# Product brief: 7-inch FPV quadcopter frame that keeps its propellers out of the picture

**Who and why**
- For builders of long-range first-person-view aircraft, who want a wide picture with no propellers in it.
- Sold as a bare frame. The buyer adds motors, boards, camera and battery.
- This first issue is for bench fitting and wiring practice and will not be flown. The flight issue follows from the same drawings in flight-grade material, so the shape must suit the flight loads.

**Volume and price**
- 3,000 frames a year
- Factory cost aim for the first issue: 20 US dollars

**Must fit**
- Propellers: 7 inch (178 mm), at least 10 mm between neighbouring tips
- Motors: four M3 screws on circles of 16 to 19 mm
- Board stack: M3 on 30.5 and 20 mm squares, up to 18 mm high
- Video transmitter: M2 on a 20 mm square
- Micro camera: 19 mm wide, up to 15 g, M2 side screws
- Battery: six cells, held by two straps up to 20 mm wide

**Limits**
- Without propellers: 380 mm wide, 300 mm long, 45 mm high
- Bare frame: 200 g

**Flight loads**
- Thrust: 20 N from each motor
- Payload on top: 0.8 kg, at a take-off mass of 1.3 kg
- Rise of any motor at full thrust: 2.5 mm at most

**Use**
- No propeller within the middle 120° of the camera's view
- Camera tilt set by hand, 0 to 20°, and held against vibration
- Frame reaches ahead of the camera body, to take nose-first knocks
- A broken arm can be changed with hex keys, without opening the electronics bay
- Screws must not work loose

---

# A 7-inch frame that keeps its propellers out of the picture

Positions are in mm from the middle of the board stack, with y positive towards the tail.

## What the loads come to

- Each motor lifts its arm with 20 N. All four give 80 N, or 80 / 1.3 = 62 m/s², about 6 g.
- At that acceleration the 0.8 kg payload bears on the top with 0.8 × 80 / 1.3 = 49 N.
- The camera pulls with 0.015 × 62 = 0.9 N. Tilt and vibration matter more to its mount than strength does.

## Getting the propellers out of view

| Layout | Result | Verdict |
|---|---|---|
| Square, motors 188 apart | With the camera pivot at y = -66, the discs leave about 17° clear. Clearing 120° needs the camera some 76 mm further forward | Long, heavy nose |
| Front arms almost sideways, rear arms swept back | About 137° clear from the same pivot | Chosen |

The front motors stand at (±151.5, -30) and the rear ones at (±99.5, 157). Front and rear axes are 194 apart, which leaves 194 - 178 = 16 mm between tips. The rear pair has 199 - 178 = 21 mm.

## Arms that can be changed

A one-piece frame plate saves the clamp, but one broken arm scraps it all. I use four separate arms, with their roots between a 2.5 mm bottom plate and a 2 mm middle plate. The plates take the thrust moment as a couple. At a rear arm the middle plate's edge carries about 20 × 179.5 / 21.5 = 167 N.

Each arm has one screw from the 20 square and one from the 30.5 square. They are only 7.4 apart, in holes with 0.1 play. If they slacken, a front motor swings 0.1 / 7.4 × 140 = 1.9 mm each way. A spacer with a diamond hub therefore fills the space between the roots and keys them, with 0.06 nominal play at each face. Root and spacer faces are held to ±0.03 each, so at 0.03 nominal play a set could be 0.03 tight, and a spare arm would need easing. At 0.06 the fit runs from no play to 0.12 loose, with a little more swing if the screws slacken. A front arm is also notched round a standoff, and a rear arm has a third screw.

A 2 mm brace under the clamp ties the screws of the 30.5 square and the two third screws together. The inner heads are 1.65 high and sit beside the brace, so they don't stand below it.

## Arm thickness

I size the arms for carbon and epoxy laminate of 50 GPa. Width grows from neck to root, so I take it at three quarters of the lever.

- Front: 20 × 130³ / (3 × 50,000 × 16.6 × 6³/12) = 1.0 mm
- Rear: 20 × 158³ / (3 × 50,000 × 17.6 × 6³/12) = 1.7 mm

By the same working, a rear arm 5 mm thick would rise 1.7 × (6/5)³ = 2.9 mm, over the limit, so the arms are 6 mm. Stress is low. At the front arm's section through notch and outer screw hole, about 13.8 wide, it is 20 × 136 / (13.8 × 6²/6) = 33 MPa, against 500 MPa.

## Which sheet for this issue

Aluminium would be stiff enough, but at 2.7 g/cm³ against about 1.4 for phenolic it nearly doubles the sheet parts' mass and breaks the 200 g limit. Carbon suits flight, but its price buys nothing on a bench. The cost aim therefore decides for phenolic laminate, in the same thicknesses and on the same cutting paths. It is about a sixth as stiff, so **this issue must not be flown**.

## Boards, battery and leads

Round standoffs carry the top plate and leave 22 mm over the middle plate, or 20.5 over the press nuts. The board stack stands on its own long screws, which replace four arm screws.

The top plate has two pairs of strap slots, 37 and 25 long. With all 49 N midway between standoffs 57.5 apart, the moment is 704 N mm. The section there has 23.3 mm of material, so stress is 704 / (23.3 × 2²/6) = 45 MPa. The rear bay, between standoffs 54.5 apart, is weaker. With all 49 N at y = 53, the moment is 49 × 23 × 31.5 / 54.5 = 651 N mm on 13.6 mm of material, so stress is 651 / (13.6 × 2²/6) = 72 MPa.

Motor wires run along the arms and enter at the open sides. The transmitter sits on the tail of the middle plate. Battery lead and antenna leave through the tail notches, with slots for cable ties beside them.

## A stiff cage with a soft grip

Two upright plates, 20 apart, guard the camera. Their tabs sit in slots of the top and bottom plates. Their shoulders are 30.1 apart beside 30 mm standoffs, so the standoff screws clamp them.

A camera screwed straight to the plates would need packing and would feel every vibration. Instead, a TPU cheek is pressed into each plate, with a pad that brings the bay to 19. The camera's screws run in slots and squeeze the pads, which hold the tilt.

## Pieces and how they are made

| Piece | Count | Material | Process |
|---|---|---|---|
| Front arm, rear arm | 2 + 2 | Phenolic laminate, 6 | Drilled, routed; turned over for the other side |
| Arm spacer | 1 | Phenolic laminate, 6 | Routed from the arms' sheet, so the clamp grips all five alike |
| Bottom plate | 1 | Phenolic laminate, 2.5 | Drilled, routed |
| Middle plate, top plate, brace | 1 each | Phenolic laminate, 2 | Drilled, routed |
| Camera plate | 2 | Phenolic laminate, 2 | Drilled, routed; same piece both sides |
| Camera mount, left and right | 1 + 1 | TPU | Injection moulded |
| Standoffs 30, 22, 20 | 4, 4, 2 | Aluminium 6061-T6 | Bought |
| Press nuts M3 | 8 | Stainless steel 303 | Bought |
| Button screws M3 × 10, 12, 14, 20 | 18, 4, 4, 2 | Blackened steel | Bought |

Routing needs no tool per outline, which suits 3,000 sets a year. It asks for inside corners that the cutter can reach, so the tab slots have 1.8 mm reliefs for a 1.5 mm cutter. The cheeks number 6,000 a year. Printed at an assumed twenty minutes each they would take 2,000 machine hours, so two moulds are the better buy. Moulding asks for 1° of draft in their openings.

## Building and repairing it

1. Pass the inner screws through the bottom plate, and the outer and long ones through brace and bottom plate. Stand the whole on the screw heads.
2. Lower the arms over the screws and push in the spacer, chamfer down.
3. Fit the middle plate with its nuts and tail standoffs, and tighten from below.
4. Add the rear standoffs, the finished camera cage and the long standoffs.
5. Fit the top plate with eight screws.

Every screw gets medium thread lock, with 0.5 N m into standoffs and 0.7 N m into press nuts. A front arm comes out after two screws from below, a rear arm after three.

## Check against the brief

| Target | Verdict |
|---|---|
| Tip gap 10 mm | Met: 16 mm at the closest pair |
| Motor, board and transmitter patterns | Met: M3 slots for circles of 16 to 19 mm, M3 nuts on 30.5 and 20 mm squares, M2 holes on a 20 mm square |
| Stack 18 mm high | Met: 20.5 mm over the nuts, and still 18.5 mm where a 2 mm thick strap passes under the top plate |
| Camera 19 mm wide | Met: 19 mm between pads |
| Two 20 mm straps | Met: shorter slots are 25 mm long |
| 380 × 300 × 45 mm | Met: 333 × 264 × 39.8 mm |
| 200 g | Estimated 173 g, and about a tenth more in carbon; to be weighed |
| Thrust and 2.5 mm rise | Missed in phenolic: about 6 mm front, 10 mm rear. By the working above, 1.0 and 1.7 mm in carbon, without the clamp's own give, for which the limit leaves 0.8 mm at the rear; to be tested |
| 49 N payload | 72 MPa at worst by the working above, against 500 MPa in carbon; to be tested |
| Propellers outside 120° | Met: 137° at the rearmost pivot |
| Tilt 0 to 20° | Room is there for a body 19 mm high and deep, centred on its screws; grip under vibration to be tested |
| Frame ahead of camera | Met for that body, by about 7 mm when level and 4 mm at 20° tilt; knocks to be tested |
| Arm change with hex keys | Met on the bare frame. Missed with boards fitted: one screw of each arm then also holds the stack |
| Screws stay tight | Thread lock on all; to be tested |
| 20 dollars | Not costed: prices of sheet, routing, moulds and bought parts are still to be gathered. Phenolic sheet, reversible arms, a shared camera plate and moulded cheeks serve it |

Two weak points stay open:

- The strap rails beside the front slots are only 2.4 mm wide. They and the camera plates' bows may see 100 to 130 MPa in a hard landing. That is an estimate, and about all that phenolic bears. For flight, both have to be cut from the 500 MPa carbon.
- The cage itself cuts into a 120° picture unless the lens reaches within about 6 mm of its front edge. Buyers must be asked how far their lenses reach; for shorter ones the bows have to be set back.

One more thing must be worked out before release, because a broken arm can't be changed as the brief asks until it is:

- The board stack takes over one screw of every arm, so changing an arm frees one corner of the stack. The stack has to be fastened apart from the arms, on either square, and the model below doesn't have that yet. Under a strap only 18.5 - 18 = 0.5 mm is left for it, so standoffs and camera cage may have to grow into the 45 - 39.8 = 5.2 mm of height still free.

design.py (build123d, millimetres) builds the pieces and their assembly, and ends with product, the parts list, where each made piece names the folder of its shop programs. Its other words: bodies: what moves as one, the first standing still; joins: how the copies of a body hold; order: each copy with the way it comes from, and how far; carries: the load of its use; yearly: how many are made in a year; spec: the ratings, loads, sizes and flows of such a product; tools: tool points with their payload; tolerances: datums, sizes and fits that matter, by piece.

FILE: design.py
"""7-inch deadcat FPV quadcopter frame: four arms clamped between two plates, a camera cage and a top plate on standoffs."""

import math

from build123d import *


# The origin lies under the middle of the board stack; +y points to the tail.

# Sheets
FLIGHT_LAMINATE = "3K twill carbon and epoxy laminate"  # 50 GPa and 500 MPa at least in bending; every section is sized for it
LAMINATE = "phenolic laminate"
ARM_T = 6
BOTTOM_T = 2.5
PLATE_T = 2
BRACE_T = 2
TIP_R, SMALL_R, INSIDE_R, CORNER_R, LARGE_R, BLEND_R = 0.5, 1, 1.5, 2, 3, 10
EDGE_BREAK = 0.3
FIT_BAND = 0.03  # plus or minus, on routed faces that fit

# Fasteners: ISO 7380 button screws and press nuts, M3 x 0.5
THREAD, PITCH = 3, 0.5
HEAD_D, HEAD_H, HEAD_RIM, HEAD_TOP = 5.7, 1.65, 0.25, 2.3
SOCKET_AF, SOCKET_DEPTH, TIP_CHAMFER = 2, 1.1, 0.36
NUT_D, NUT_H, NUT_HOLE = 5.56, 1.5, 4.25  # type KFS2-M3, for a hole of 4.22 to 4.30
NUT_SHANK, NUT_LEAD_IN = 1.5, 0.3
NUT_GRIP = 0.08  # the knurl is 4.68 across and cuts its own grooves; it is drawn as a plain, tight shank
M3_HOLE, M2_HOLE = 3.2, 2.2
ROOT_HOLE = 3.1  # close on the screws, which also pilot the arms

# Standoffs: stock round aluminium spacers, M3 at both ends
STANDOFF_D = 5
LONG_STANDOFF, SHORT_STANDOFF, CROSS_STANDOFF = 30, 22, 20
FULL_THREAD, CORE_DEPTH = 10, 12.5  # at each end of a long one; the shorter ones are tapped through
RIM_CHAMFER = 0.15
POST_SPAN, TAIL_SPAN = 30.5, 23
NOSE_POST, FRONT_POST, REAR_POST = ((POST_SPAN / 2, y) for y in (-53, -27.5, 30))
TAIL_POST = (TAIL_SPAN / 2, 84.5)
EAR_R = 3.2

# Levels
Z_BRACE = HEAD_H
Z_BOTTOM = Z_BRACE + BRACE_T
Z_ARMS = Z_BOTTOM + BOTTOM_T
Z_MIDDLE = Z_ARMS + ARM_T
Z_DECK = Z_MIDDLE + PLATE_T
Z_TOP = Z_ARMS + LONG_STANDOFF
Z_ROOF = Z_TOP + PLATE_T

# Rotor seats
WHEELBASE, FRONT_SPAN, REAR_SPAN, FRONT_LINE = 313, 303, 199, -30
FRONT_MOTOR = (FRONT_SPAN / 2, FRONT_LINE)
REAR_MOTOR = (REAR_SPAN / 2, FRONT_LINE + math.sqrt(WHEELBASE**2 - ((FRONT_SPAN + REAR_SPAN) / 2) ** 2))
FRONT_SWEEP, REAR_SWEEP, REAR_PAD_TURN = -5, 60, -5
MOTOR_CIRCLES = (16, 19)  # M3 bolt circles of 22xx to 28xx motors
SHAFT_HOLE = 7
LOBE_W, LOBE_REACH, HORN_REACH, LOBE_R, VALLEY_R = 7.8, 17, 15, 1.5, 5.5
NECK_AT, NECK_R = 17, 20
FRONT_SHANK, REAR_SHANK = (11, 0, 2), (9.5, 2.3, 2.3)  # width at the neck, offset from the rotor's axis, degrees of taper a side

# Arm clamp
STACK_LARGE, STACK_SMALL = 30.5, 20  # flight controller patterns 30.5 x 30.5 and 20 x 20, M3
WAIST_X, WAIST_Y = 16, 7.5
CLAMP_X, CLAMP_SHOULDER, CLAMP_HIP = 24.5, 11.5, 15.5
CLAMP_END = (18.5, 22.5)
CENTRE_HOLE = 10
ROOT_PLAY = 2 * FIT_BAND  # root and spacer still go together with both at their limits
POST_PLAY = 0.05  # a front root bears on its standoff
LUG_R = 4.5
SPINE_W, SPINE_REACH, SPINE_NOTCH = 5, 23, 2
ROOT_GAP = 2.5  # between a front and a rear root
HUB_AF = 15

# Body plates
BODY_X = 14.5
NOSE_TIP, NOSE_BEVEL, BROW, BROW_R = -76.5, 4.5, -69, 5
TAIL_END = 87.7
TAIL_NOTCH_W, TAIL_NOTCH_AT = 8, 74.5
TIE_SLOT_AT, TIE_SLOT = (5.8, 84.3), (4, 1.6)  # for cable ties

# Top plate
DECK_X, DECK_FLARE, DECK_FROM, DECK_TO, DECK_TAPER = 21.4, -43, -16.5, 17.5, 46
STRAP_W = 2
STRAP_SLOTS = [((18, 1.5), 37), ((10.4, 64.4), 25)]  # centre, length
STRUT_W = 2.2
FRONT_CROSS, FRONT_CROSS_ANGLE = 0.7, 26.5
FRONT_BAY, FRONT_BAY_X, SIDE_BAY_X, BAY_END = -25.2, 8.2, 9, 19.7
REAR_CROSS, REAR_CROSS_ANGLE = 37.3, 39
REAR_BAY, REAR_BAY_X = 25.3, (10, 8)
KITE_X, KITE_END, KITE_END_X = 7.2, 65.5, 2

# Middle plate
LEAD_WAY_W, LEAD_NOTCH_AT, LEAD_WINDOW = 11.6, -15.3, (25, 41.5)
SPARE_HOLES = [(8.3, -19.5), (8.3, 21)]
MIDDLE_TAPER = (31.5, 36)
VTX_AT, VTX_PATTERN = 56, 20  # video transmitter pattern 20 x 20, M2
VENT_SIZE, VENT_R = 20, 1.8

# Bottom plate
CHIN, RAIL_X = -81, 21.3
BELLY_SLOT_AT, BELLY_SLOT = 17.2, (19, 4)
FORK_AT, FORK_TIP = 29, (12.5, 41.5)
FORK_HEEL = (21, 36)

# Brace
BRACE_SPINE, BRACE_BAR, BRACE_EYE = 12, (13.5, 19), 3.7
BRACE_WINDOW_AT, BRACE_WINDOW = 23.3, (18, 8.5)

# Camera cage: (y, height over the underside of the bottom plate)
CAGE_X = CROSS_STANDOFF / 2
TAB_X = CAGE_X + PLATE_T / 2
CAGE_H = Z_ROOF - Z_BOTTOM
TABS = [(-65, 6.5), (-43, 7)]  # centre, length
TAB_SLOT_W, TAB_PLAY, TAB_LEAD = 2.2, 0.05, 0.4
RELIEF_D, RELIEF_AT = 1.8, (0.8, 0.4)  # centre of a tab's relief, from its flank and from the shoulder
SHOULDER_PINCH = 0.05  # each shoulder stands this proud of the standoffs, so that their screws clamp the cage
SHOULDERS = (BOTTOM_T - SHOULDER_PINCH, CAGE_H - PLATE_T + SHOULDER_PINCH)
CHIN_TIE, TIE_EYE = (-85.3, 4), 3.5
UPPER_TIE = (-48.8, 28.5)  # a hex key passes behind the first standoff
BOW, BOW_TOP, BOW_R = (-89.5, 20), -80, 25
OPENING_FRONT, OPENING_BACK, OPENING_LOW, OPENING_HIGH = (-81.7, -79.5), -56, 6.5, 28.2
PILLAR_BACK, GUSSET_LOW, GUSSET_BACK = -50, 22.5, -43.5  # the pillar that closes the opening

# Camera mount: a soft cheek in each camera plate
MOUNT_PLASTIC = "TPU"
CAMERA_W = 19  # micro FPV camera, 19 x 19 with M2 side screws; the pads give way to a 20 mm one
CHEEK_T, CHEEK_BACK = BODY_X - CAGE_X - PLATE_T, -54.5
CHEEK_FRONT, CHEEK_CHIN, CHEEK_KNEE, CHEEK_ENDS = -83.7, 8, 19, -79.5
CHEEK_EDGE = 1  # chamfer round the cheek; at the rear it wedges behind the first standoff
CHEEK_SQUEEZE = 0.25  # by the top plate, and as much by the bottom plate
PLUG_DEPTH, PLUG_GRIP, PLUG_LEAD = 1.8, 0.2, 0.4
PAD_DEPTH, PAD_W = CAGE_X + PLATE_T - CAMERA_W / 2, 6.8
PIVOT_AT, PIVOT_TRAVEL, PIVOT_SLOPE = (-69.7, 17), 7, -10
PIVOT_RECESS, PIVOT_RECESS_DEPTH = 5.4, 1.5  # takes the camera's screw with its ISO 7089 M2 washer
LOCK_HOLE = (-78, 21)
CHEEK_WINDOWS = [
    [(-78, 27), (-76.5, 22.8), (-66, 21), (-58, 27)],
    [(-80, 19), (-80, 9), (-76.5, 8.7), (-73.5, 13.3)],
    [(-73, 7.7), (-59, 7.7), (-66, 12.3), (-71, 11.3)],
    [(-58, 8.5), (-58, 24.5), (-61.3, 21), (-61.3, 11.5)],
]
CHEEK_WINDOW_R, CHEEK_DRAFT = 0.8, 1


def polar(length, angle):
    return Vector(length, 0).rotate(Axis.Z, angle)


def pair(*places):
    """Each place on both sides of the centre line."""
    return [(side * x, y) for x, y in places for side in (1, -1)]


def square(size, y=0):
    return pair((size / 2, y - size / 2), (size / 2, y + size / 2))


def crossing(a, b, c, d):
    """Where the line through a and b meets the line through c and d."""
    a, b, c, d = map(Vector, (a, b, c, d))
    return a + (b - a) * ((c - a).cross(d - c).Z / (b - a).cross(d - c).Z)


def corner(point, radius):
    return (point.X, point.Y, radius)


def rounded(corners):
    """A sketch within straight edges; each corner is (x, y, radius)."""
    with BuildSketch(mode=Mode.PRIVATE) as outline:
        Polygon(*[(x, y) for x, y, _ in corners], align=None)
        for x, y, radius in corners:
            if radius:
                fillet(outline.vertices().sort_by_distance((x, y))[0], radius)
    return outline.sketch


def mirrored(half):
    """The corners of one side, followed by those of the other."""
    return half + [(-x, y, r) for x, y, r in reversed(half) if x]


def sharp(sketch, near=None, within=0):
    """The corners of a sketch's outline that have no radius yet."""
    edges = sketch.face().outer_wire().order_edges()
    kinks = [b @ 0 for a, b in zip(edges, edges[1:] + edges[:1]) if (a % 1).get_angle(b % 0) > 1]
    return [sketch.vertices().sort_by_distance(p)[0] for p in kinks if near is None or (p - Vector(near)).length < within]


# Arms: the origin is the rotor's axis, +x points outward along the shank.

FRONT_SEAT = Location(FRONT_MOTOR, FRONT_SWEEP)
REAR_SEAT = Location(REAR_MOTOR, REAR_SWEEP)


def on_arm(seat, x, y):
    """A place of the body in an arm's own coordinates."""
    return (seat.inverse() * Pos(x, y)).position


def shank_edge(shank, side):
    """Two points on one edge of a shank; the first is the neck."""
    width, offset, taper = shank
    neck = Vector(-NECK_AT, offset + side * width / 2)
    return neck, neck + polar(1, 180 - side * taper)


def pad_corners(shank, turn):
    """Neck, horns and lobes of a motor pad, from its -y side round to its +y side."""
    def lobe(angle, reach, side):
        return corner(Vector(reach, side * LOBE_W / 2).rotate(Axis.Z, angle + turn), LOBE_R)

    def valley(angle):
        return corner(polar(LOBE_W / math.sqrt(2), angle + turn), VALLEY_R)

    return [
        corner(shank_edge(shank, -1)[0], NECK_R), lobe(-135, HORN_REACH, 1), valley(-90),
        lobe(-45, LOBE_REACH, -1), lobe(-45, LOBE_REACH, 1), valley(0),
        lobe(45, LOBE_REACH, -1), lobe(45, LOBE_REACH, 1), valley(90),
        lobe(135, HORN_REACH, -1), corner(shank_edge(shank, 1)[0], NECK_R),
    ]


def root_points(seat, way):
    """The faces of a root that lie against the spacer, from its spine out to the waist; way is -1 in front, 1 behind."""
    x, y = SPINE_W / 2 + ROOT_PLAY, ROOT_GAP / 2
    hub = (HUB_AF / 2 + ROOT_PLAY) * math.sqrt(2)
    places = [(x, SPINE_REACH), (x, hub - x), (hub - y, y), (WAIST_X, y), (WAIST_X, WAIST_Y)]
    return [on_arm(seat, px, way * py) for px, py in places]


def clamp_holes(seat, way):
    return [on_arm(seat, size / 2, way * size / 2) for size in (STACK_SMALL, STACK_LARGE)]


def motor_slot_places(turn):
    return [polar(sum(MOTOR_CIRCLES) / 4, angle + turn) for angle in range(45, 360, 90)]


def motor_holes(turn):
    """The shaft's hole and four radial slots."""
    small, large = MOTOR_CIRCLES
    with BuildSketch(mode=Mode.PRIVATE) as holes:
        Circle(SHAFT_HOLE / 2)
        with PolarLocations((small + large) / 4, 4, start_angle=45 + turn):
            SlotCenterToCenter((large - small) / 2, M3_HOLE)
    return holes.sketch


def make_front_arm():
    spine, hub_a, hub_b, gap, waist = root_points(FRONT_SEAT, -1)
    post = on_arm(FRONT_SEAT, *FRONT_POST)
    with BuildPart() as arm:
        with BuildSketch() as plan:
            add(rounded(pad_corners(FRONT_SHANK, 0) + [
                corner(crossing(*shank_edge(FRONT_SHANK, 1), gap, waist), INSIDE_R), corner(gap, TIP_R),
                corner(hub_b, CORNER_R), corner(hub_a, CORNER_R),
                corner(crossing(*shank_edge(FRONT_SHANK, -1), hub_a, spine), SMALL_R),
            ]))
            with Locations(post):  # notch round the standoff
                Circle(STANDOFF_D / 2 + POST_PLAY, mode=Mode.SUBTRACT)
            fillet(sharp(plan), SMALL_R)
            add(motor_holes(0), mode=Mode.SUBTRACT)
        extrude(amount=ARM_T)
        with Locations(*clamp_holes(FRONT_SEAT, -1)):
            Hole(ROOT_HOLE / 2)
    return arm.part


def make_rear_arm():
    spine, hub_a, hub_b, gap, waist = root_points(REAR_SEAT, 1)
    shoulder = on_arm(REAR_SEAT, CLAMP_X, CLAMP_SHOULDER)
    post = on_arm(REAR_SEAT, *REAR_POST)
    with BuildPart() as arm:
        with BuildSketch() as plan:
            add(rounded(pad_corners(REAR_SHANK, REAR_PAD_TURN) + [
                corner(crossing(*shank_edge(REAR_SHANK, 1), hub_a, spine), CORNER_R),
                corner(hub_a, CORNER_R), corner(hub_b, CORNER_R), corner(gap, TIP_R), corner(waist, LARGE_R),
                corner(crossing(*shank_edge(REAR_SHANK, -1), waist, shoulder), CORNER_R),
            ]))
            with Locations(post):  # lug round the standoff's screw
                Circle(LUG_R)
            fillet(sharp(plan), LARGE_R)
            add(motor_holes(REAR_PAD_TURN), mode=Mode.SUBTRACT)
        extrude(amount=ARM_T)
        with Locations(*clamp_holes(REAR_SEAT, 1), post):
            Hole(ROOT_HOLE / 2)
    return arm.part


def make_arm_spacer():
    # Each root seats in the vee of spine and hub. The hub's points are blunt, so that an unscrewed front arm swings out round its standoff
    hub = HUB_AF / math.sqrt(2)
    quarter = [(hub - ROOT_GAP / 2, ROOT_GAP / 2, SMALL_R), (SPINE_W / 2, hub - SPINE_W / 2, INSIDE_R),
               (SPINE_W / 2, SPINE_REACH, TIP_R), (0, SPINE_REACH - SPINE_NOTCH, INSIDE_R)]
    with BuildPart() as spacer:
        with BuildSketch():
            add(rounded(mirrored([(x, -y, r) for x, y, r in reversed(quarter)] + quarter)))
        extrude(amount=ARM_T)
        chamfer(spacer.edges().group_by(Axis.Z)[-1], EDGE_BREAK)  # this side leads in between the roots
        Hole(CENTRE_HOLE / 2)
    return spacer.part


# Body plates: the origin is the middle of the board stack, on the plate's underside.

def nose_corners():
    """The brow over the camera and the horn that carries a camera plate."""
    return [(CAGE_X, BROW, BROW_R), (CAGE_X, NOSE_TIP, TAB_LEAD), (CAGE_X + PLATE_T, NOSE_TIP, TAB_LEAD), (BODY_X, NOSE_TIP + NOSE_BEVEL, LARGE_R)]


def tail_corners():
    half = TAIL_NOTCH_W / 2
    return [(BODY_X, TAIL_END, LARGE_R), (half, TAIL_END, SMALL_R), (half, TAIL_NOTCH_AT, LARGE_R)]


def lobe_corners(way):
    """The lobe of a clamp plate over one arm, from the waist outward."""
    return [(CLAMP_X, way * CLAMP_SHOULDER, CORNER_R), (CLAMP_X, way * CLAMP_HIP, CORNER_R), (CLAMP_END[0], way * CLAMP_END[1], LARGE_R)]


def tab_slots():
    """Slots for the camera plates' tabs, with a relief at each corner."""
    with BuildSketch(mode=Mode.PRIVATE) as slots:
        for y, length in TABS:
            reliefs_apart = length + 2 * TAB_PLAY - RELIEF_D
            with Locations(*pair((TAB_X, y))):
                Rectangle(PLATE_T, length + 2 * TAB_PLAY)
                Rectangle(TAB_SLOT_W, reliefs_apart)
                with GridLocations(PLATE_T, reliefs_apart, 2, 2):
                    Circle(RELIEF_D / 2)
    return slots.sketch


def strut(centre, angle, x_side, y_side):
    """Two points on the edge of a crossed strut: in the window ahead or behind (x_side 0), or in the one at the side."""
    half = STRUT_W / 2
    apex = Vector(x_side * half / math.cos(math.radians(angle)), centre + (0 if x_side else y_side * half / math.sin(math.radians(angle))))
    return apex, apex + polar(1, y_side * (90 - angle))


def at_x(line, x):
    return crossing(*line, (x, 0), (x, 1))


def at_y(line, y):
    return crossing(*line, (0, y), (1, y))


def truss_windows():
    """The eight windows that two crosses of struts leave in the top plate."""
    ahead, behind = (strut(FRONT_CROSS, FRONT_CROSS_ANGLE, 0, way) for way in (-1, 1))
    side = [strut(FRONT_CROSS, FRONT_CROSS_ANGLE, 1, way) for way in (-1, 1)]
    on_centre = [[ahead[0], at_x(ahead, FRONT_BAY_X), Vector(FRONT_BAY_X, FRONT_BAY)], [behind[0], at_y(behind, BAY_END)]]
    at_side = [[side[0][0], at_x(side[0], SIDE_BAY_X), at_x(side[1], SIDE_BAY_X)]]
    ahead, behind = (strut(REAR_CROSS, REAR_CROSS_ANGLE, 0, way) for way in (-1, 1))
    side = [strut(REAR_CROSS, REAR_CROSS_ANGLE, 1, way) for way in (-1, 1)]
    on_centre += [[ahead[0], at_y(ahead, REAR_BAY)], [behind[0], at_x(behind, KITE_X), Vector(KITE_END_X, KITE_END)]]
    at_side += [[side[0][0], *(at_x(edge, x) for edge, x in zip(side, REAR_BAY_X))]]
    windows = [rounded(mirrored([corner(p, SMALL_R) for p in half])) for half in on_centre]
    return windows + [rounded([(way * p.X, p.Y, SMALL_R) for p in points]) for points in at_side for way in (1, -1)]


def make_top_plate():
    hip = REAR_POST[0] + EAR_R
    with BuildPart() as plate:
        with BuildSketch() as plan:
            add(rounded(mirrored(nose_corners() + [
                (BODY_X, DECK_FLARE, BLEND_R), (DECK_X, DECK_FROM, BLEND_R), (DECK_X, DECK_TO, BLEND_R),
                (hip, REAR_POST[1] - EAR_R / 2, BLEND_R), (hip, REAR_POST[1] + EAR_R, BLEND_R), (BODY_X, DECK_TAPER, BLEND_R),
            ] + tail_corners())))
            with Locations(*pair(NOSE_POST)):
                Circle(EAR_R)
            fillet(sharp(plan), LARGE_R)
            add(truss_windows(), mode=Mode.SUBTRACT)
            add(tab_slots(), mode=Mode.SUBTRACT)
            for place, length in STRAP_SLOTS:
                with Locations(*pair(place)):
                    SlotOverall(length, STRAP_W, rotation=90, mode=Mode.SUBTRACT)
            with Locations(*pair(TIE_SLOT_AT)):
                SlotOverall(*TIE_SLOT, rotation=90, mode=Mode.SUBTRACT)
        extrude(amount=PLATE_T)
        with Locations(*pair(NOSE_POST, FRONT_POST, REAR_POST, TAIL_POST)):
            Hole(M3_HOLE / 2)
    return plate.part


def make_middle_plate():
    way, apex = LEAD_WAY_W / 2, STRUT_W / math.sqrt(2)
    vent = rounded([(apex, 0, VENT_R), (VENT_SIZE / 2, apex - VENT_SIZE / 2, VENT_R), (VENT_SIZE / 2, VENT_SIZE / 2 - apex, VENT_R)])
    with BuildPart() as plate:
        with BuildSketch():
            add(rounded(mirrored(
                [(way, LEAD_NOTCH_AT, INSIDE_R), (way, -CLAMP_END[1], CORNER_R)] + lobe_corners(-1)[::-1]
                + [(WAIST_X, -WAIST_Y, LARGE_R), (WAIST_X, WAIST_Y, LARGE_R)] + lobe_corners(1)
                + [(CLAMP_END[0], MIDDLE_TAPER[0], LARGE_R), (BODY_X, MIDDLE_TAPER[1], LARGE_R)] + tail_corners())))
            with Locations((0, sum(LEAD_WINDOW) / 2)):
                RectangleRounded(LEAD_WAY_W, LEAD_WINDOW[1] - LEAD_WINDOW[0], SMALL_R, mode=Mode.SUBTRACT)
            with Locations((0, VTX_AT)), PolarLocations(0, 4):
                add(vent, mode=Mode.SUBTRACT)
            with Locations(*pair(TIE_SLOT_AT)):
                SlotOverall(*TIE_SLOT, rotation=90, mode=Mode.SUBTRACT)
        extrude(amount=PLATE_T)
        Hole(CENTRE_HOLE / 2)
        with Locations(*square(STACK_SMALL), *square(STACK_LARGE)):
            Hole(NUT_HOLE / 2)
        with Locations(*pair(REAR_POST, TAIL_POST)):
            Hole(M3_HOLE / 2)
        with Locations(*square(VTX_PATTERN, VTX_AT), *pair(*SPARE_HOLES)):
            Hole(M2_HOLE / 2)
    return plate.part


def make_bottom_plate():
    shoulder = at_x(((WAIST_X, WAIST_Y), (CLAMP_X, CLAMP_SHOULDER)), RAIL_X).Y
    with BuildPart() as plate:
        with BuildSketch() as plan:
            add(rounded(mirrored(
                [(CAGE_X + INSIDE_R, CHIN, CORNER_R), (BODY_X, NOSE_TIP, LARGE_R), (BODY_X, FRONT_POST[1], 0)] + lobe_corners(-1)[:2][::-1]
                + [(RAIL_X, -shoulder, SMALL_R), (RAIL_X, shoulder, SMALL_R)] + lobe_corners(1)
                + [(*FORK_HEEL, LARGE_R), (*FORK_TIP, CORNER_R), (0, FORK_AT, LARGE_R)])))
            with Locations(*pair(NOSE_POST, FRONT_POST)):
                Circle(EAR_R)
            fillet(sharp(plan), INSIDE_R)
            add(tab_slots(), mode=Mode.SUBTRACT)
            with Locations(*pair((BELLY_SLOT_AT, 0))):
                SlotOverall(*BELLY_SLOT, rotation=90, mode=Mode.SUBTRACT)
        extrude(amount=BOTTOM_T)
        with Locations(*square(STACK_SMALL), *square(STACK_LARGE), *pair(NOSE_POST, FRONT_POST, REAR_POST)):
            Hole(M3_HOLE / 2)
    return plate.part


def make_brace():
    # Ties the outer arm screws of both sides together under the clamp
    x, (inner, outer) = STACK_LARGE / 2, BRACE_BAR
    with BuildPart() as brace:
        with BuildSketch() as plan:
            add(rounded(mirrored([
                (x, -outer + SMALL_R, 0), (x, -inner, 0), (BRACE_SPINE / 2, -inner, LARGE_R), (BRACE_SPINE / 2, inner, LARGE_R),
                (x, inner, 0), (x, REAR_POST[1] + CORNER_R, 0)])))
            with Locations(*square(STACK_LARGE), *pair(REAR_POST)):
                Circle(BRACE_EYE)
            fillet(sharp(plan), INSIDE_R)
            with Locations((0, BRACE_WINDOW_AT)):
                RectangleRounded(*BRACE_WINDOW, LARGE_R, mode=Mode.SUBTRACT)
        extrude(amount=BRACE_T)
        with Locations(*square(STACK_LARGE), *pair(REAR_POST)):
            Hole(M3_HOLE / 2)
    return brace.part


# Camera cage: side views, with x along the body and y up from the underside of the bottom plate.

def cage_opening(grow=0):
    """The opening of a camera plate; grown, it is the plug that fills it."""
    (knee, brow), back, low, high = OPENING_FRONT, OPENING_BACK, OPENING_LOW, OPENING_HIGH
    with BuildSketch(mode=Mode.PRIVATE) as opening:
        add(rounded([(y, z, CORNER_R) for y, z in ((back, low), (back, high), (brow, high), (knee, CHEEK_KNEE), (knee, low))]))
        if grow:
            offset(amount=grow)
    return opening.sketch


def make_camera_plate():
    """A closed ring round the camera mount; its rails run on to the rear tabs."""
    (floor, ceiling), seat = SHOULDERS, NOSE_TIP - TAB_PLAY
    chin, end = CHIN_TIE[1] - TIE_EYE, TABS[1][0] + TABS[1][1] / 2
    aside, off = RELIEF_AT
    flanks = [y + way * (length / 2 + aside) for y, length in TABS for way in (-1, 1)][:-1]
    with BuildPart() as plate:
        with BuildSketch():
            add(rounded([
                (end, floor, 0), (end, OPENING_LOW, CORNER_R), (PILLAR_BACK, OPENING_LOW, CORNER_R), (PILLAR_BACK, GUSSET_LOW, LARGE_R),
                (GUSSET_BACK, OPENING_HIGH, LARGE_R), (end, OPENING_HIGH, CORNER_R),
                (end, ceiling, 0), (seat, ceiling, 0), (seat, CAGE_H, TAB_LEAD), (BOW_TOP, CAGE_H, CORNER_R), (*BOW, BOW_R),
                (BOW[0], chin, TIE_EYE), (CHIN_TIE[0] + SMALL_R, chin, LARGE_R), (CHIN - TAB_LEAD, floor, SMALL_R),
            ]))
            for y, length in TABS:
                for edge, align in ((0, Align.MIN), (CAGE_H, Align.MAX)):
                    with Locations((y, edge)):
                        RectangleRounded(length, BOTTOM_T + SMALL_R, TAB_LEAD, align=(Align.CENTER, align))
            with Locations(*[(y, z) for y in flanks for z in (floor - off, ceiling + off)], (seat + aside, ceiling + off)):
                Circle(RELIEF_D / 2, mode=Mode.SUBTRACT)  # reliefs let the shoulders seat
            add(cage_opening(), mode=Mode.SUBTRACT)
        extrude(amount=PLATE_T)
        with Locations(CHIN_TIE, UPPER_TIE):
            Hole(M3_HOLE / 2)
    return plate.part


def cheek_body():
    """A cheek without its windows. Its flange lies on the camera plate at z = 0; plug and pad reach in toward -z."""
    low, high = BOTTOM_T - CHEEK_SQUEEZE, CAGE_H - PLATE_T + CHEEK_SQUEEZE
    with BuildPart(mode=Mode.PRIVATE) as cheek:
        with BuildSketch():
            add(rounded([(CHEEK_BACK, low, INSIDE_R), (CHEEK_BACK, high, INSIDE_R), (CHEEK_ENDS, high, CORNER_R), (CHEEK_FRONT, CHEEK_KNEE, BOW_R),
                         (CHEEK_FRONT, CHEEK_CHIN, CORNER_R), (CHEEK_ENDS, low, CORNER_R)]))
        extrude(amount=CHEEK_T)
        chamfer(cheek.edges().group_by(Axis.Z)[-1], CHEEK_EDGE)
        with BuildSketch():  # plug, pressed into the camera plate
            add(cage_opening(PLUG_GRIP))
        extrude(amount=-PLUG_DEPTH)
        chamfer(cheek.edges().group_by(Axis.Z)[0], PLUG_LEAD)
        with BuildSketch(Plane.XY.offset(-PLUG_DEPTH)):  # pad that grips the camera and keeps its tilt
            with Locations(PIVOT_AT):
                SlotCenterToCenter(PIVOT_TRAVEL, PAD_W, rotation=PIVOT_SLOPE)
        extrude(amount=PLUG_DEPTH - PAD_DEPTH, taper=45)
        with BuildSketch(Plane.XY.offset(CHEEK_T)):
            with Locations(PIVOT_AT):
                SlotCenterToCenter(PIVOT_TRAVEL, PIVOT_RECESS, rotation=PIVOT_SLOPE)
        extrude(amount=-PIVOT_RECESS_DEPTH, taper=CHEEK_DRAFT, mode=Mode.SUBTRACT)
    return cheek.part


def cheek_openings():
    """Four windows, the slot for the camera's side screw, and the hole for a second screw."""
    with BuildPart(mode=Mode.PRIVATE) as openings:
        with BuildSketch(Plane.XY.offset(-PAD_DEPTH)):
            add([rounded([(*p, CHEEK_WINDOW_R) for p in window]) for window in CHEEK_WINDOWS])
            with Locations(PIVOT_AT):
                SlotCenterToCenter(PIVOT_TRAVEL, M2_HOLE, rotation=PIVOT_SLOPE)
            with Locations(LOCK_HOLE):
                Circle(M2_HOLE / 2)
        extrude(amount=PAD_DEPTH + CHEEK_T, taper=CHEEK_DRAFT)
    return openings.part


def make_camera_mount_left():
    with BuildPart() as mount:
        add(cheek_body())
        add(cheek_openings(), mode=Mode.SUBTRACT)
    return mount.part


def make_camera_mount_right():
    with BuildPart() as mount:
        add(make_camera_mount_left())
        mirror(about=Plane.XY, mode=Mode.REPLACE)
    return mount.part


# Bought standoffs and fasteners

def standoff_threads(length):
    """From and to of each full thread."""
    return [(0, length)] if length < 2 * CORE_DEPTH else [(0, FULL_THREAD), (length, length - FULL_THREAD)]


def make_standoff(length):
    """It stands on z = 0."""
    with BuildPart() as standoff:
        Cylinder(STANDOFF_D / 2, length, align=(Align.CENTER, Align.CENTER, Align.MIN))
        for mouth, end in standoff_threads(length):
            with BuildSketch(Plane.XY.offset(mouth)):
                Circle(THREAD / 2)
            extrude(amount=end - mouth, mode=Mode.SUBTRACT)
            with BuildSketch(Plane.XY.offset(mouth)):
                Circle((THREAD - PITCH) / 2)
            extrude(amount=math.copysign(CORE_DEPTH, end - mouth), mode=Mode.SUBTRACT)
        levels = standoff.edges().filter_by(GeomType.CIRCLE).group_by(Axis.Z)
        chamfer(levels[0] + levels[-1], RIM_CHAMFER)
    return standoff.part


def make_screw(length):
    """ISO 7380 button screw; its head bears on z = 0."""
    with BuildPart() as screw:
        with BuildSketch(Plane.XZ):
            with BuildLine():
                Polyline((HEAD_TOP / 2, HEAD_H), (0, HEAD_H), (0, -length), (THREAD / 2 - TIP_CHAMFER, -length),
                         (THREAD / 2, TIP_CHAMFER - length), (THREAD / 2, 0), (HEAD_D / 2, 0), (HEAD_D / 2, HEAD_RIM))
                RadiusArc((HEAD_D / 2, HEAD_RIM), (HEAD_TOP / 2, HEAD_H), -THREAD)
            make_face()
        revolve(axis=Axis.Z)
        with BuildSketch(Plane.XY.offset(HEAD_H)):
            RegularPolygon(SOCKET_AF / 2, 6, major_radius=False)
        extrude(amount=-SOCKET_DEPTH, mode=Mode.SUBTRACT)
    return screw.part


def make_press_nut():
    """Its body stands on z = 0, its shank goes down into the plate."""
    with BuildPart() as nut:
        with BuildSketch():
            Circle(NUT_D / 2)
        extrude(amount=NUT_H)
        with BuildSketch():
            Circle((NUT_HOLE + NUT_GRIP) / 2)
        extrude(amount=-NUT_SHANK)
        chamfer(nut.edges().sort_by(Axis.Z)[0], NUT_LEAD_IN)
        Hole(THREAD / 2)
        chamfer(nut.edges().group_by(Axis.Z)[-1], EDGE_BREAK)
    return nut.part


if __name__ == "__main__":
    front_arm, rear_arm, camera_plate, press_nut = make_front_arm(), make_rear_arm(), make_camera_plate(), make_press_nut()
    long_standoff, short_standoff, cross_standoff = (make_standoff(length) for length in (LONG_STANDOFF, SHORT_STANDOFF, CROSS_STANDOFF))
    screw_10, screw_12, screw_14, screw_20 = (make_screw(length) for length in (10, 12, 14, 20))
    over, upright = Rot(0, 180, 0), Location(Plane.YZ)
    ties = [(y, Z_BOTTOM + z) for y, z in (CHIN_TIE, UPPER_TIE)]
    assembly = Compound(children=[
        Location((0, 0, Z_BOTTOM)) * make_bottom_plate(),  # Bottom plate-1
        Location((0, 0, Z_BRACE)) * make_brace(),  # Brace-1
        Location((0, 0, Z_MIDDLE)) * over * make_arm_spacer(),  # Arm spacer-1
        Location((0, 0, Z_ARMS)) * FRONT_SEAT * front_arm,  # Front arm-1
        Location((0, 0, Z_MIDDLE)) * over * FRONT_SEAT * front_arm,  # Front arm-2
        Location((0, 0, Z_ARMS)) * REAR_SEAT * rear_arm,  # Rear arm-1
        Location((0, 0, Z_MIDDLE)) * over * REAR_SEAT * rear_arm,  # Rear arm-2
        Location((0, 0, Z_MIDDLE)) * make_middle_plate(),  # Middle plate-1
        Location((0, 0, Z_TOP)) * make_top_plate(),  # Top plate-1
        *[Location((x, 0, Z_BOTTOM)) * upright * camera_plate for x in (CAGE_X, -CAGE_X - PLATE_T)],  # Camera plate
        Location((CAGE_X + PLATE_T, 0, Z_BOTTOM)) * upright * make_camera_mount_left(),  # Camera mount left-1
        Location((-CAGE_X - PLATE_T, 0, Z_BOTTOM)) * upright * make_camera_mount_right(),  # Camera mount right-1
        *[Location((x, y, Z_ARMS)) * long_standoff for x, y in pair(NOSE_POST, FRONT_POST)],  # Long standoff
        *[Location((x, y, Z_DECK)) * short_standoff for x, y in pair(REAR_POST, TAIL_POST)],  # Short standoff
        *[Location((-CAGE_X, y, z)) * upright * cross_standoff for y, z in ties],  # Cross standoff
        *[Location((x, y, Z_DECK)) * press_nut for x, y in square(STACK_SMALL) + square(STACK_LARGE)],  # Press nut
        *[Location((x, y, Z_BOTTOM)) * over * screw_12 for x, y in square(STACK_SMALL)],  # Inner arm screw, thread lock
        *[Location((x, y, Z_BRACE)) * over * screw_14 for x, y in square(STACK_LARGE)],  # Outer arm screw, thread lock
        *[Location((x, y, Z_BRACE)) * over * screw_20 for x, y in pair(REAR_POST)],  # Through screw, thread lock
        *[Location((x, y, Z_ROOF)) * screw_10 for x, y in pair(NOSE_POST, FRONT_POST, REAR_POST, TAIL_POST)],  # Standoff screw, thread lock
        *[Location((x, y, Z_BOTTOM)) * over * screw_10 for x, y in pair(NOSE_POST, FRONT_POST)],  # Standoff screw, thread lock
        *[Location((x, y, Z_MIDDLE)) * over * screw_10 for x, y in pair(TAIL_POST)],  # Standoff screw, thread lock
        *[Location((side * (CAGE_X + PLATE_T), y, z), (0, side * 90, 0)) * screw_10 for side in (1, -1) for y, z in ties],  # Standoff screw, thread lock
    ])


def copies(name, first, last):
    return [f"{name}-{k}" for k in range(first, last + 1)]


def stock_standoff(length, grams):
    return {"bought": f"round aluminium spacer M3 x {length}, {STANDOFF_D} across, female at both ends, full thread {FULL_THREAD} deep or more",
            "material": "aluminium 6061-T6", "finish": "black anodised", "grams": grams,
            "threads": [{"male": False, "d": THREAD, "pitch": PITCH, "from": [0, 0, a], "to": [0, 0, b]} for a, b in standoff_threads(length)]}


def close_faces(places, thickness):
    """Routed faces that fit; they are finished in the set-up that drills the holes."""
    return {"general": "ISO 2768-mK", "features": [{"at": [x, y, thickness / 2], "place": FIT_BAND} for x, y in places]}


def root_faces(seat, way):
    """A point on each of the two faces of a root that bear on the spacer."""
    spine, hub_a, hub_b, *_ = root_points(seat, way)
    return [(p.X, p.Y) for p in (hub_a + (spine - hub_a) / 4, (hub_a + hub_b) / 2)]


SHEET = {"material": LAMINATE, "finish": "#3a3a3d plastic"}
SOFT = {"material": MOUNT_PLASTIC, "finish": "black plastic"}
UP, DOWN, LEFT, RIGHT = [0, 0, 1], [0, 0, -1], [1, 0, 0], [-1, 0, 0]
PAYLOAD_KG = 0.8  # an estimate: six-cell 4 Ah battery and action camera
TAKE_OFF_KG = 1.3  # an estimate
THRUST = 20  # an estimate: newtons from one 28xx motor with a 7-inch propeller

# The frame is sold bare: its buyer adds motors, boards, camera, battery and wires, so it has no joints, drives or cables.

product = {
    "name": "7-inch deadcat FPV quadcopter frame",
    "yearly": 3000,
    "pieces": {
        "Bottom plate": {"folder": "bottom_plate", **SHEET},
        "Brace": {"folder": "brace", **SHEET},
        "Arm spacer": {"folder": "arm_spacer", **SHEET},
        "Front arm": {"folder": "front_arm", **SHEET},
        "Rear arm": {"folder": "rear_arm", **SHEET},
        "Middle plate": {"folder": "middle_plate", **SHEET},
        "Top plate": {"folder": "top_plate", **SHEET},
        "Camera plate": {"folder": "camera_plate", **SHEET},
        "Camera mount left": {"folder": "camera_mount_left", **SOFT},
        "Camera mount right": {"folder": "camera_mount_right", **SOFT},
        "Long standoff": stock_standoff(LONG_STANDOFF, 1.1),
        "Short standoff": stock_standoff(SHORT_STANDOFF, 0.8),
        "Cross standoff": stock_standoff(CROSS_STANDOFF, 0.7),
        "Press nut": {"bought": "knurled broaching nut M3, type KFS2", "material": "stainless steel 303", "finish": "stainless steel", "grams": 0.3,
                      "threads": [{"male": False, "d": THREAD, "pitch": PITCH, "from": [0, 0, NUT_H], "to": [0, 0, -NUT_SHANK]}]},
        # Medium thread lock on every screw; 0.5 N m into the standoffs, 0.7 N m into the press nuts.
        "Standoff screw, thread lock": {"bought": "ISO7380 M3x10", "finish": "blackened steel"},
        "Inner arm screw, thread lock": {"bought": "ISO7380 M3x12", "finish": "blackened steel"},
        "Outer arm screw, thread lock": {"bought": "ISO7380 M3x14", "finish": "blackened steel"},
        "Through screw, thread lock": {"bought": "ISO7380 M3x20", "finish": "blackened steel"},
    },
    "bodies": {"frame": ["Bottom plate-1"]},
    "joins": [[nut, "Middle plate-1", "press"] for nut in copies("Press nut", 1, 8)]
             + [["Camera mount left-1", "Camera plate-1", "press"], ["Camera mount right-1", "Camera plate-2", "press"]],
    "order": [
        # The ten clamp screws go in first and stand on their heads, as pilots for arms and deck; they are driven home once the deck is on.
        {"put": ["Bottom plate-1"]},
        {"put": copies("Inner arm screw, thread lock", 1, 4), "from": DOWN, "travel": 15},
        {"put": ["Brace-1"], "from": DOWN, "travel": 10},
        {"put": copies("Outer arm screw, thread lock", 1, 4), "from": DOWN, "travel": 20},
        {"put": copies("Through screw, thread lock", 1, 2), "from": DOWN, "travel": 25},
        {"put": copies("Front arm", 1, 2), "from": UP, "travel": 15},
        {"put": copies("Rear arm", 1, 2), "from": UP, "travel": 20},
        {"put": ["Arm spacer-1"], "from": UP, "travel": 15},
        {"group": "deck", "steps": [
            {"put": ["Middle plate-1"]},
            {"put": copies("Press nut", 1, 8), "from": UP, "travel": 5},
            {"put": copies("Short standoff", 3, 4), "from": UP, "travel": 5},
            {"put": copies("Standoff screw, thread lock", 13, 14), "from": DOWN, "travel": 15},
        ]},
        {"put": ["@deck"], "from": UP, "travel": 15},
        {"put": copies("Short standoff", 1, 2), "from": UP, "travel": 25},
        {"group": "right side", "steps": [
            {"put": ["Camera plate-2"]},
            {"put": ["Camera mount right-1"], "from": RIGHT, "travel": 10},
        ]},
        {"group": "cage", "steps": [
            {"put": ["Camera plate-1"]},
            {"put": ["Camera mount left-1"], "from": LEFT, "travel": 10},
            {"put": ["Cross standoff-1"], "from": RIGHT, "travel": 10},
            {"put": ["Standoff screw, thread lock-15"], "from": LEFT, "travel": 15},
            {"put": ["Cross standoff-2"], "from": RIGHT, "travel": 10},
            {"put": ["Standoff screw, thread lock-16"], "from": LEFT, "travel": 15},
            {"put": ["@right side"], "from": RIGHT, "travel": 10},
            {"put": copies("Standoff screw, thread lock", 17, 18), "from": RIGHT, "travel": 15},
        ]},
        {"put": ["@cage"], "from": UP, "travel": 40},
        {"put": copies("Long standoff", 1, 2), "from": UP, "travel": 35},
        {"put": copies("Standoff screw, thread lock", 9, 10), "from": DOWN, "travel": 15},
        {"put": copies("Long standoff", 3, 4), "from": UP, "travel": 35},
        {"put": copies("Standoff screw, thread lock", 11, 12), "from": DOWN, "travel": 15},
        {"put": ["Top plate-1"], "from": UP, "travel": 10},
        {"put": copies("Standoff screw, thread lock", 1, 8), "from": UP, "travel": 15},
    ],
    "tolerances": {
        "Arm spacer": close_faces(pair((SPINE_W / 2, -SPINE_REACH / 2)) + square(HUB_AF / math.sqrt(2)), ARM_T),
        "Front arm": close_faces(root_faces(FRONT_SEAT, -1), ARM_T),
        "Rear arm": close_faces(root_faces(REAR_SEAT, 1), ARM_T),
        "Camera plate": close_faces([(NOSE_POST[1], z) for z in SHOULDERS], PLATE_T),
    },
    "tools": [{"on": "Top plate-1", "at": [0, 0, Z_ROOF], "payload_kg": PAYLOAD_KG}],  # no tool, but the seat of the strapped-on battery
    "carries": [{"on": ["Top plate-1"], "newtons": round(4 * THRUST * PAYLOAD_KG / TAKE_OFF_KG)}],  # the payload at full thrust, 6 g
    "spec": {
        "grams": 173,
        # A board stack stands on its own long screws, which take the place of four arm screws in the press nuts
        "mates": [["Middle plate-1", f"holes {STACK_LARGE}"], ["Middle plate-1", f"holes {STACK_SMALL}"],
                  ["Front arm-1", f"PCD {MOTOR_CIRCLES[1]}"], ["Rear arm-1", f"PCD {MOTOR_CIRCLES[1]}"]],
        "loads": [{"on": f"{name}-{k}", "newtons": THRUST, "way": UP, "at": [x, y, Z_MIDDLE]}
                  for name, motor in (("Front arm", FRONT_MOTOR), ("Rear arm", REAR_MOTOR)) for k, (x, y) in enumerate(pair(motor), 1)],
    },
}
